To: Design office
Subject: Hand tool for PCR plate caps

We supply consumables to diagnostic and research laboratories. Our customers close 96-well PCR plates with strips of caps, thumb each cap home and later tear the strips off by hand. Thumbs get sore, gloves smear the caps and wells splash when they pop open. We want one hand tool that puts the caps on and takes them off. We expect to sell 2,000 a year.

It must suit plates with 9 mm well spacing to ANSI/SLAS 4. The well rims are 7 mm across with 5.5 mm mouths and stand about 1 mm above the flat deck. Caps are flat or domed, the domes about 5.4 mm wide and 2 mm high. A web about 1.8 mm wide joins neighbouring caps at rim height. The instrument reads through the middle 3 mm of each cap, so that must stay unmarked. Neighbouring caps must not be disturbed.

A cap goes in about 2.5 mm at 30 N, and a stiff one may need 80 N. Pulling one out takes about 20 N, which the tool must bear even when it has caught the strip badly. Properly placed, it must bear 50 N.

Users wear gloves and may do several plates in a row. Keep it under 150 mm long, to fit our drawer trays, and under 45 g. It works from cold room to warm bench, 4 to 40 °C. It is wiped with water and 70% ethanol, now and then with dilute bleach, and must have nowhere for a splash to lodge.

Works cost should stay below €15, with no more than €2,000 spent on tooling before the first sale. We have a general workshop for metal and plastics, and regular suppliers for moulding, printing, pressings, wire parts, castings, rubber and finishing.

The designer's answer:

**What the plate and the hand demand**

1. **Two load cases at the plate.** Seating is a straight push: 30 N routinely, 80 N at worst. Lifting is a pull on the web between two caps: 50 N well placed, 20 N badly placed. The gap between two rims is 9 − 7 = 2 mm, so whatever goes under the web must be slender. Lifting therefore sets the material.

2. **One solid tool with two working ends.** Forceps could grip a cap from above, but they bring a pivot or spring, crevices and jaws close to the window. A solid bar with a pressing end and a lifting end has no joint to clean. The user turns it round between jobs.

**Pressing one cap and no other**

3. **An 8 mm boss.** The next cap begins 9 − 3.5 = 5.5 mm from the pressed cap's centre. The boss reaches 4 mm, which leaves 1.5 mm. A 10 mm boss set 1 mm off centre would reach 6 mm and touch the neighbour. The straight part of the boss is about 5 mm long, then the shoulder opens at 50° to the axis. Above the edge of the next cap the shoulder is 8 mm higher than the boss face. An unseated domed neighbour stands about 4.5 mm high.

4. **A shallow cup in the boss.** A plain flat end would press on the crown of a dome and could slide off. The cup is 5 mm wide, tapers to a 3 mm floor and is 2 mm deep, with its mouth rounded to 0.5 mm. A dome bears on that rounding at about 4.8 mm diameter, and its crown stays about 0.4 mm off the floor. The cup widens toward its mouth, so it does not grip the dome. A sharp corner at the floor would hold a splash, so it is rounded to 0.8 mm, which leaves the middle 2 mm of the floor flat. A dome clears the rounding by about 0.5 mm.

5. **A flat land for flat caps.** After the edges are rounded, the land runs from 5.6 to 7.6 mm diameter, over the well's wall. On a 7 mm rim it bears on π/4 × (7² − 5.6²) ≈ 14 mm². That gives 80 / 14 ≈ 6 MPa on a stiff cap.

**Getting under the web**

6. **A bent toe.** Take a straight wedge of 22°, like a screwdriver tip. The web stays on its top face only below the friction angle, about 14°. The handle would then have to lie within 3° of flat, and the plate is in the way. So the toe is bent: its top is 40° and its sole 62° off the axis. The sole lies flat with the tool 28° off upright. Leaned to 42° on its 3 mm heel radius, the tool brings the toe's top to a slope of 50 − 42 = 8°, and the web stays on.

7. **A straight lift after the lean.** The lean raises the web only about 0.5 mm. The hand then lifts vertically and the cap moves as far as the hand, which gives control over opening.

8. **A narrow toe on a wide shank.** The toe is 1.8 mm wide, with 0.1 mm a side between the rims. Its point is rounded to 0.25 mm radius, so it is about 0.5 mm thick and fits under a web 1 mm above the deck. Higher up, the flanks open to a shank 5 mm wide and 2.4 mm thick. Fully entered, the load line passes 5.5 mm from the shank section below the root blend:
   - 5 mm wide: 50 × 5.5 / (5 × 2.4² / 6) ≈ 57 MPa.
   - 1.8 mm wide all the way up: about 159 MPa, which no ordinary plastic rod bears.

9. **The point is the weakest place.** With 20 N close to the tip, the worst section is 1.4 mm behind the load, where the toe is 1.13 mm thick: 20 × 1.4 / (1.8 × 1.13² / 6) ≈ 73 MPa.

**A material for the hook, a body for the glove**

10. **PA6-GF30 throughout.** Moist unfilled PA6 bears 45 to 50 MPa and fails both hook cases. The 30% glass-filled grade bears about 100 MPa in bending in room air. A steel hook would be stronger, but it adds a second part, a joint to seal and an assembly step. The same solid body in aluminium would weigh 25.8 cm³ × 2.7 = 70 g. In PA6-GF30 it weighs 25.8 × 1.36 = 35 g.

11. **An 18 mm barrel.** A thick barrel spreads a repeated 30 N push over the glove. From bulge to shoulder there is about 92 mm to hold, enough for a hand's width.

12. **A waist near the hook.** One arc of 50 mm radius, 23 mm long, brings the diameter down to 15.3 mm. Fingers pinch here for lifting. The bulge below stops them sliding toward the point, and the barrel above gives them something to pull against. A cone of 60° included angle leads down to a 6 mm nose, which keeps the view of the toe open.

**Cutting it from rod within the tooling budget**

13. **Turning and milling, not moulding.** A mould would use up the €2,000 and more, and an 18 mm solid section would sink and form voids. Coring it out would leave a cavity to close. Powder-printed nylon needs no mould, but its grainy surface is harder to wipe clean. Stock 20 mm rod needs only a simple fixture.

What each step asks of the shape:
- **Lathe, boss end:** the rod is faced and centred, then barrel, shoulder and boss are turned on the tailstock. The centre hole disappears when the cup is drilled and bored. The cup's flat floor gives the boring bar a place to start.
- **Lathe, hook end:** held on the barrel, the waist, cone and nose are turned. A stub a little over 8 mm across is left for the hook. The two chuckings meet at the waist's edge, where a slight mismatch shows least.
- **Mill:** the hook is two flat outlines crossed at right angles. The tool is clamped once in a square V-block, by barrel and bulge. They share one diameter, so it lies straight and the point is only about 26 mm from support. The flanks are cut first, then the block is laid on its side for the profile. The root radius of 1.1 mm admits a 2 mm cutter.
- **Tumble and wash:** this takes off burrs that could cut a glove or scratch a cap.

**Bought in:** black PA6-GF30 rod, 20 mm. There are no other parts.

**From machine to box**

1. Turn the boss end, then the hook end.
2. Mill the hook, tumble and wash.
3. Leave the tool to take up moisture, since dry polyamide is more brittle.
4. Try both ends on an empty plate with caps.
5. Pack singly, with the point guarded.

**Check against the brief**

| Target | Verdict |
|---|---|
| Length under 150 mm | Met: 124 + 8.2 = 132 mm |
| Mass under 45 g | Met: 35 g |
| Neighbouring caps undisturbed when pressing | Contact met: 1.5 mm clear, 0.5 mm when set 1 mm off centre; the web's pull on the next cap to be tested |
| Neighbouring caps undisturbed when lifting | To be tested: at 42° the nose's lowest edge is 2.6 mm above the deck, over the next row |
| Middle 3 mm of the cap unmarked | Flat caps met: the land stays outside up to 1.3 mm off centre. Domes to be tested at 80 N, as the crown has only about 0.4 mm to the cup's floor |
| Seating at 30 N, 80 N at worst | Tool met on flat caps: about 6 MPa on the land, against about 100 MPa for the material; the narrow contact on domes, cap travel and force to be tested |
| Lifting at 50 N, well placed | To be tested: 57 MPa by bending, estimated peak 76 MPa, against about 100 MPa |
| Lifting at 20 N, badly placed | To be tested: 73 MPa by bending, estimated peak 82 MPa |
| Less splashing | To be tested with filled wells |
| Several plates in a row, in gloves | To be tested: 96 pushes of 30 N a plate on a smooth barrel. The hook's fatigue life is to be worked out, at an estimated peak of 76 × 20 / 50 ≈ 30 MPa a pull |
| 4 to 40 °C | To be tested at both ends; the strength figure is for room air. The point has only 18% in hand for what is lost at 40 °C; if that is too little, the toe must be thicker behind it |
| Water and 70% ethanol; nowhere for a splash to lodge | Met for the liquids and for joints, as there are none. The 2 mm deep cup has its floor corner rounded to 0.8 mm, so no sharp corner holds a splash; wiping out the cup is to be tested |
| Dilute bleach | Met only as a brief wipe, rinsed off; it attacks polyamide in time. The buyer is to be asked whether users will rinse |
| Works cost below €15, tooling below €2,000 | Not costed; rod stock, one piece, no mould and no assembly serve it. Machine time for 2,000 a year and the fixture must be priced before release |

**Weak spots**
- The hook is for peeling caps. It is estimated to give at about 65 N fully entered and 24 N on the point. An 80 N pull or a fall onto the point would break it. Whether it must survive a drop from the bench is a question for the buyer.
- The toe has 0.1 mm a side between 7 mm rims, and slightly less when fully entered. Rims of 7.2 mm would stop it, and the standard's tolerance on well position comes off the gap too. The fit stays open: gaps on customers' plates must be measured, and if they are tighter, the toe narrowed and its stress worked out again.
- Leaned past 50°, the toe's top rises toward the point, so the web bears nearer to it, where the hook is weakest.
- No autoclave rating is claimed.

design.py (build123d, millimetres) builds the pieces and their assembly, and ends with product, the parts list, where each made piece names the folder of its shop programs.

FILE: design.py
"""PCR cap tool: a boss that seats strip caps, and a hook that lifts them. One piece of black glass-filled polyamide."""
from math import cos, radians, sin, tan

from build123d import *


# Body, along z from the nose's face
body_length = 124
barrel_d = 18
nose_d, nose_length, nose_blend = 6, 6.5, 5
cone_angle = 30
bulge_r = 5
waist_from, waist_to, waist_r = 19, 42, 50  # finger hollow
shoulder_at, shoulder_angle, shoulder_r = 113, 50, 5
boss_d, boss_blend = 8, 4
edge_r = 0.2  # broken edge of the boss
cup_d, cup_depth, cup_floor_d = 5, 2, 3  # seats on a domed cap above its skirt, and leaves a land over a 0.2 ml tube's 7 mm rim
mouth_r = 0.5  # the cup's lead-in
floor_r = 0.8  # leaves no sharp corner in the cup for a splash, and clears a dome

# Hook, below the nose's face, with its toe toward -x
shank_t = 2.4
knee_at, knee_r = 4.5, 2
heel_r = 3
toe_reach = 4.8  # from the axis to where top and sole would meet
top_angle, sole_angle = 40, 62  # off the axis
point_r = 0.25  # blunt enough to bear a cap on its very end
root_r = 1.1
shank_w, toe_w = 5, 1.8  # wide where it bends, narrow to pass between two 7 mm tube rims at 9 mm pitch
flare_at, flare_angle, flare_r = 5.8, 35, 4  # the flanks open as the round rims do, and clear them until the point is 1.5 past their centres
web_at, shallow_at = 3.5, 1.4  # up the toe from where top and sole would meet: the strip's web when entered, and when caught by the point

lean = 22.4

cone_top = nose_length + (barrel_d - nose_d) / 2 / tan(radians(cone_angle))
boss_foot = shoulder_at + (barrel_d - boss_d) / 2 / tan(radians(shoulder_angle))
hook_length = knee_at + (toe_reach - shank_t / 2) / tan(radians(top_angle))
flare_top = flare_at - (shank_w - toe_w) / 2 / tan(radians(flare_angle))
heel_at = hook_length - (toe_reach + shank_t / 2) / tan(radians(sole_angle))


def round_corners(sketch, corners):
    for point, radius in corners:
        fillet(sketch.vertices().sort_by_distance(point)[0], radius)


def body_section():
    """Half section of the turned body: radius along x, length along y."""
    r = barrel_d / 2
    nose, neck, bulge = (nose_d / 2, 0), (nose_d / 2, nose_length), (r, cone_top)
    shoulder, foot, rim = (r, shoulder_at), (boss_d / 2, boss_foot), (boss_d / 2, body_length)
    mouth, floor = (cup_d / 2, body_length), (cup_floor_d / 2, body_length - cup_depth)
    with BuildSketch() as section:
        with BuildLine():
            Polyline((0, floor[1]), (0, 0), nose, neck, bulge, (r, waist_from))
            RadiusArc((r, waist_from), (r, waist_to), waist_r)
            Polyline((r, waist_to), shoulder, foot, rim, mouth, floor, (0, floor[1]))
        make_face()
        round_corners(section, [(neck, nose_blend), (bulge, bulge_r), (shoulder, shoulder_r), (foot, boss_blend),
                                (rim, edge_r), (mouth, mouth_r), (floor, floor_r)])
    return section.sketch


def hook_side():
    """The hook from the side: shank, heel and a wedge-shaped toe."""
    t = shank_t / 2
    knee, point, heel = (-t, -knee_at), (-toe_reach, -hook_length), (t, -heel_at)
    with BuildSketch() as side:
        Polygon((-t, 0), knee, point, heel, (t, 0), align=None)
        round_corners(side, [(knee, knee_r), (heel, heel_r), (point, point_r)])
    return side.sketch


def hook_front():
    """The hook from the front: a wide shank that sweeps in to a narrow toe."""
    hip, throat = (shank_w / 2, -flare_top), (toe_w / 2, -flare_at)
    with BuildSketch() as front:
        Polygon((0, 0), (0, -hook_length), (toe_w / 2, -hook_length), throat, hip, (shank_w / 2, 0), align=None)
        round_corners(front, [(hip, flare_r), (throat, flare_r)])
        mirror(about=Plane.YZ)
    return front.sketch


def rooted(outline, width):
    """A hook's outline, blended into a foot that lies inside the nose. width: the outline's at the nose's face."""
    with BuildSketch() as whole:
        add(outline)
        Rectangle(nose_d + 2 * root_r, root_r, align=(Align.CENTER, Align.MIN))
        round_corners(whole, [((side * width / 2, 0), root_r) for side in (-1, 1)])
    return whole.sketch


def make_cap_tool():
    section, side, front = body_section(), rooted(hook_side(), shank_t), rooted(hook_front(), shank_w)
    with BuildPart() as tool:
        extrude(Plane.XZ * side, nose_d, both=True)
        extrude(Plane.YZ * front, nose_d, both=True, mode=Mode.INTERSECT)
        with BuildSketch():  # the root's blend ends at the nose's edge
            Circle(barrel_d / 2)
            Circle(nose_d / 2, mode=Mode.SUBTRACT)
        extrude(amount=root_r, both=True, mode=Mode.SUBTRACT)
        revolve(Plane.XZ * section, Axis.Z)
    return tool.part


if __name__ == "__main__":
    cap_tool = make_cap_tool()
    pose = Pos(0, 0, -(Rot(0, lean, 0) * cap_tool).bounding_box().min.Z) * Rot(0, lean, 0)
    assembly = Compound(children=[
        pose * cap_tool,  # Cap tool-1
    ])

    def posed(x, y, z):
        return list((pose * Pos(x, y, z)).position)

    def along(x, y, z):
        return list((Rot(0, lean, 0) * Pos(x, y, z)).position)

    top = radians(top_angle)
    into_toe = along(cos(top), 0, -sin(top))
    under_web, on_point = (posed(-toe_reach + at * sin(top), 0, -hook_length + at * cos(top)) for at in (web_at, shallow_at))
    on_barrel = posed(0, 0, (waist_to + shoulder_at) / 2)
    on_waist = posed(0, 0, (waist_from + waist_to) / 2)
    in_hand = {"grip": "Cap tool-1", "hold": "PCR plate in its support base", "mate": "PCR cap strip",
               "source": "estimated for a 0.2 ml PP strip cap; the maker gives no forces"}

    product = {
        "name": "PCR cap attaching and removing tool",
        "yearly": 2000,
        "pieces": {"Cap tool": {"folder": "cap_tool", "material": "PA6-GF30", "finish": "black plastic"}},
        "bodies": {"tool": ["Cap tool-1"]},
        "order": [{"put": ["Cap tool-1"]}],
        "stands": False,
        "spec": {
            "grams": 35,
            "mates": [],  # boss and toe only bear on the caps: no face is a standard fit
            "wetted": [],
            "meets": ["water", "ethanol"],  # polyamide takes dilute bleach only as a brief wipe, rinsed off
            "range_c": [4, 40],
            "loads": [
                # a stiff cap bears all round the boss's rim, not at one point
                {"on": "Cap tool-1", "newtons": 80, "way": along(0, 0, -1), "at": posed((cup_d + boss_d) / 4, 0, body_length)},
                # the hook peels a cap from one side, with less force than a straight push or pull takes
                {"on": "Cap tool-1", "newtons": 50, "way": into_toe, "at": under_web},
                {"on": "Cap tool-1", "newtons": 20, "way": into_toe, "at": on_point},
            ],
            "acts": [
                {"act": "lift", "mate": "cap tool", "hold": "bench", "from": 0, "to": 50, "grip": "Cap tool-1", "at": on_barrel,
                 "by": ["weight"], "curve": [[0, 0.35], [50, 0.35]], "source": "worked"},
                # done with the tool turned end for end, upright and boss down
                {"act": "press strip cap home with the boss", "from": 0, "to": 2.5, "at": on_barrel, **in_hand,
                 "by": ["friction of the cap's skirt in the well", "cap's flange on the rim"],
                 "curve": [[0, 0], [0.5, 8], [1.5, 25], [2.3, 20], [2.5, 30]]},
                # point first, from 1.5 before the row's centres to 1.5 past them, where the sole lies flat at 28 degrees of lean
                {"act": "slide toe under the web", "from": 0, "to": 3, "at": on_waist, **in_hand,
                 "by": ["friction of the wedge on web and deck"],
                 "curve": [[0, 0], [1.5, 0.5], [3, 3]]},
                # on to 42 degrees: the toe's top then slopes 8 degrees, and friction keeps the web on it
                {"act": "lean back on the heel", "from": 0, "to": 9, "at": on_waist, **in_hand,
                 "by": ["bending of the web"],
                 "curve": [[0, 0], [9, 0.5]]},
                # straight up at that lean, with the heel off the deck: the web moves as far and bears as much as the hand
                {"act": "lift strip cap out with the hook", "from": 0, "to": 4, "at": on_waist, **in_hand,
                 "by": ["friction of the cap's skirt in the well", "bending of the web"],
                 "curve": [[0, 0], [1, 20], [2.5, 14], [3, 1], [4, 0.5]]},
            ],
        },
    }
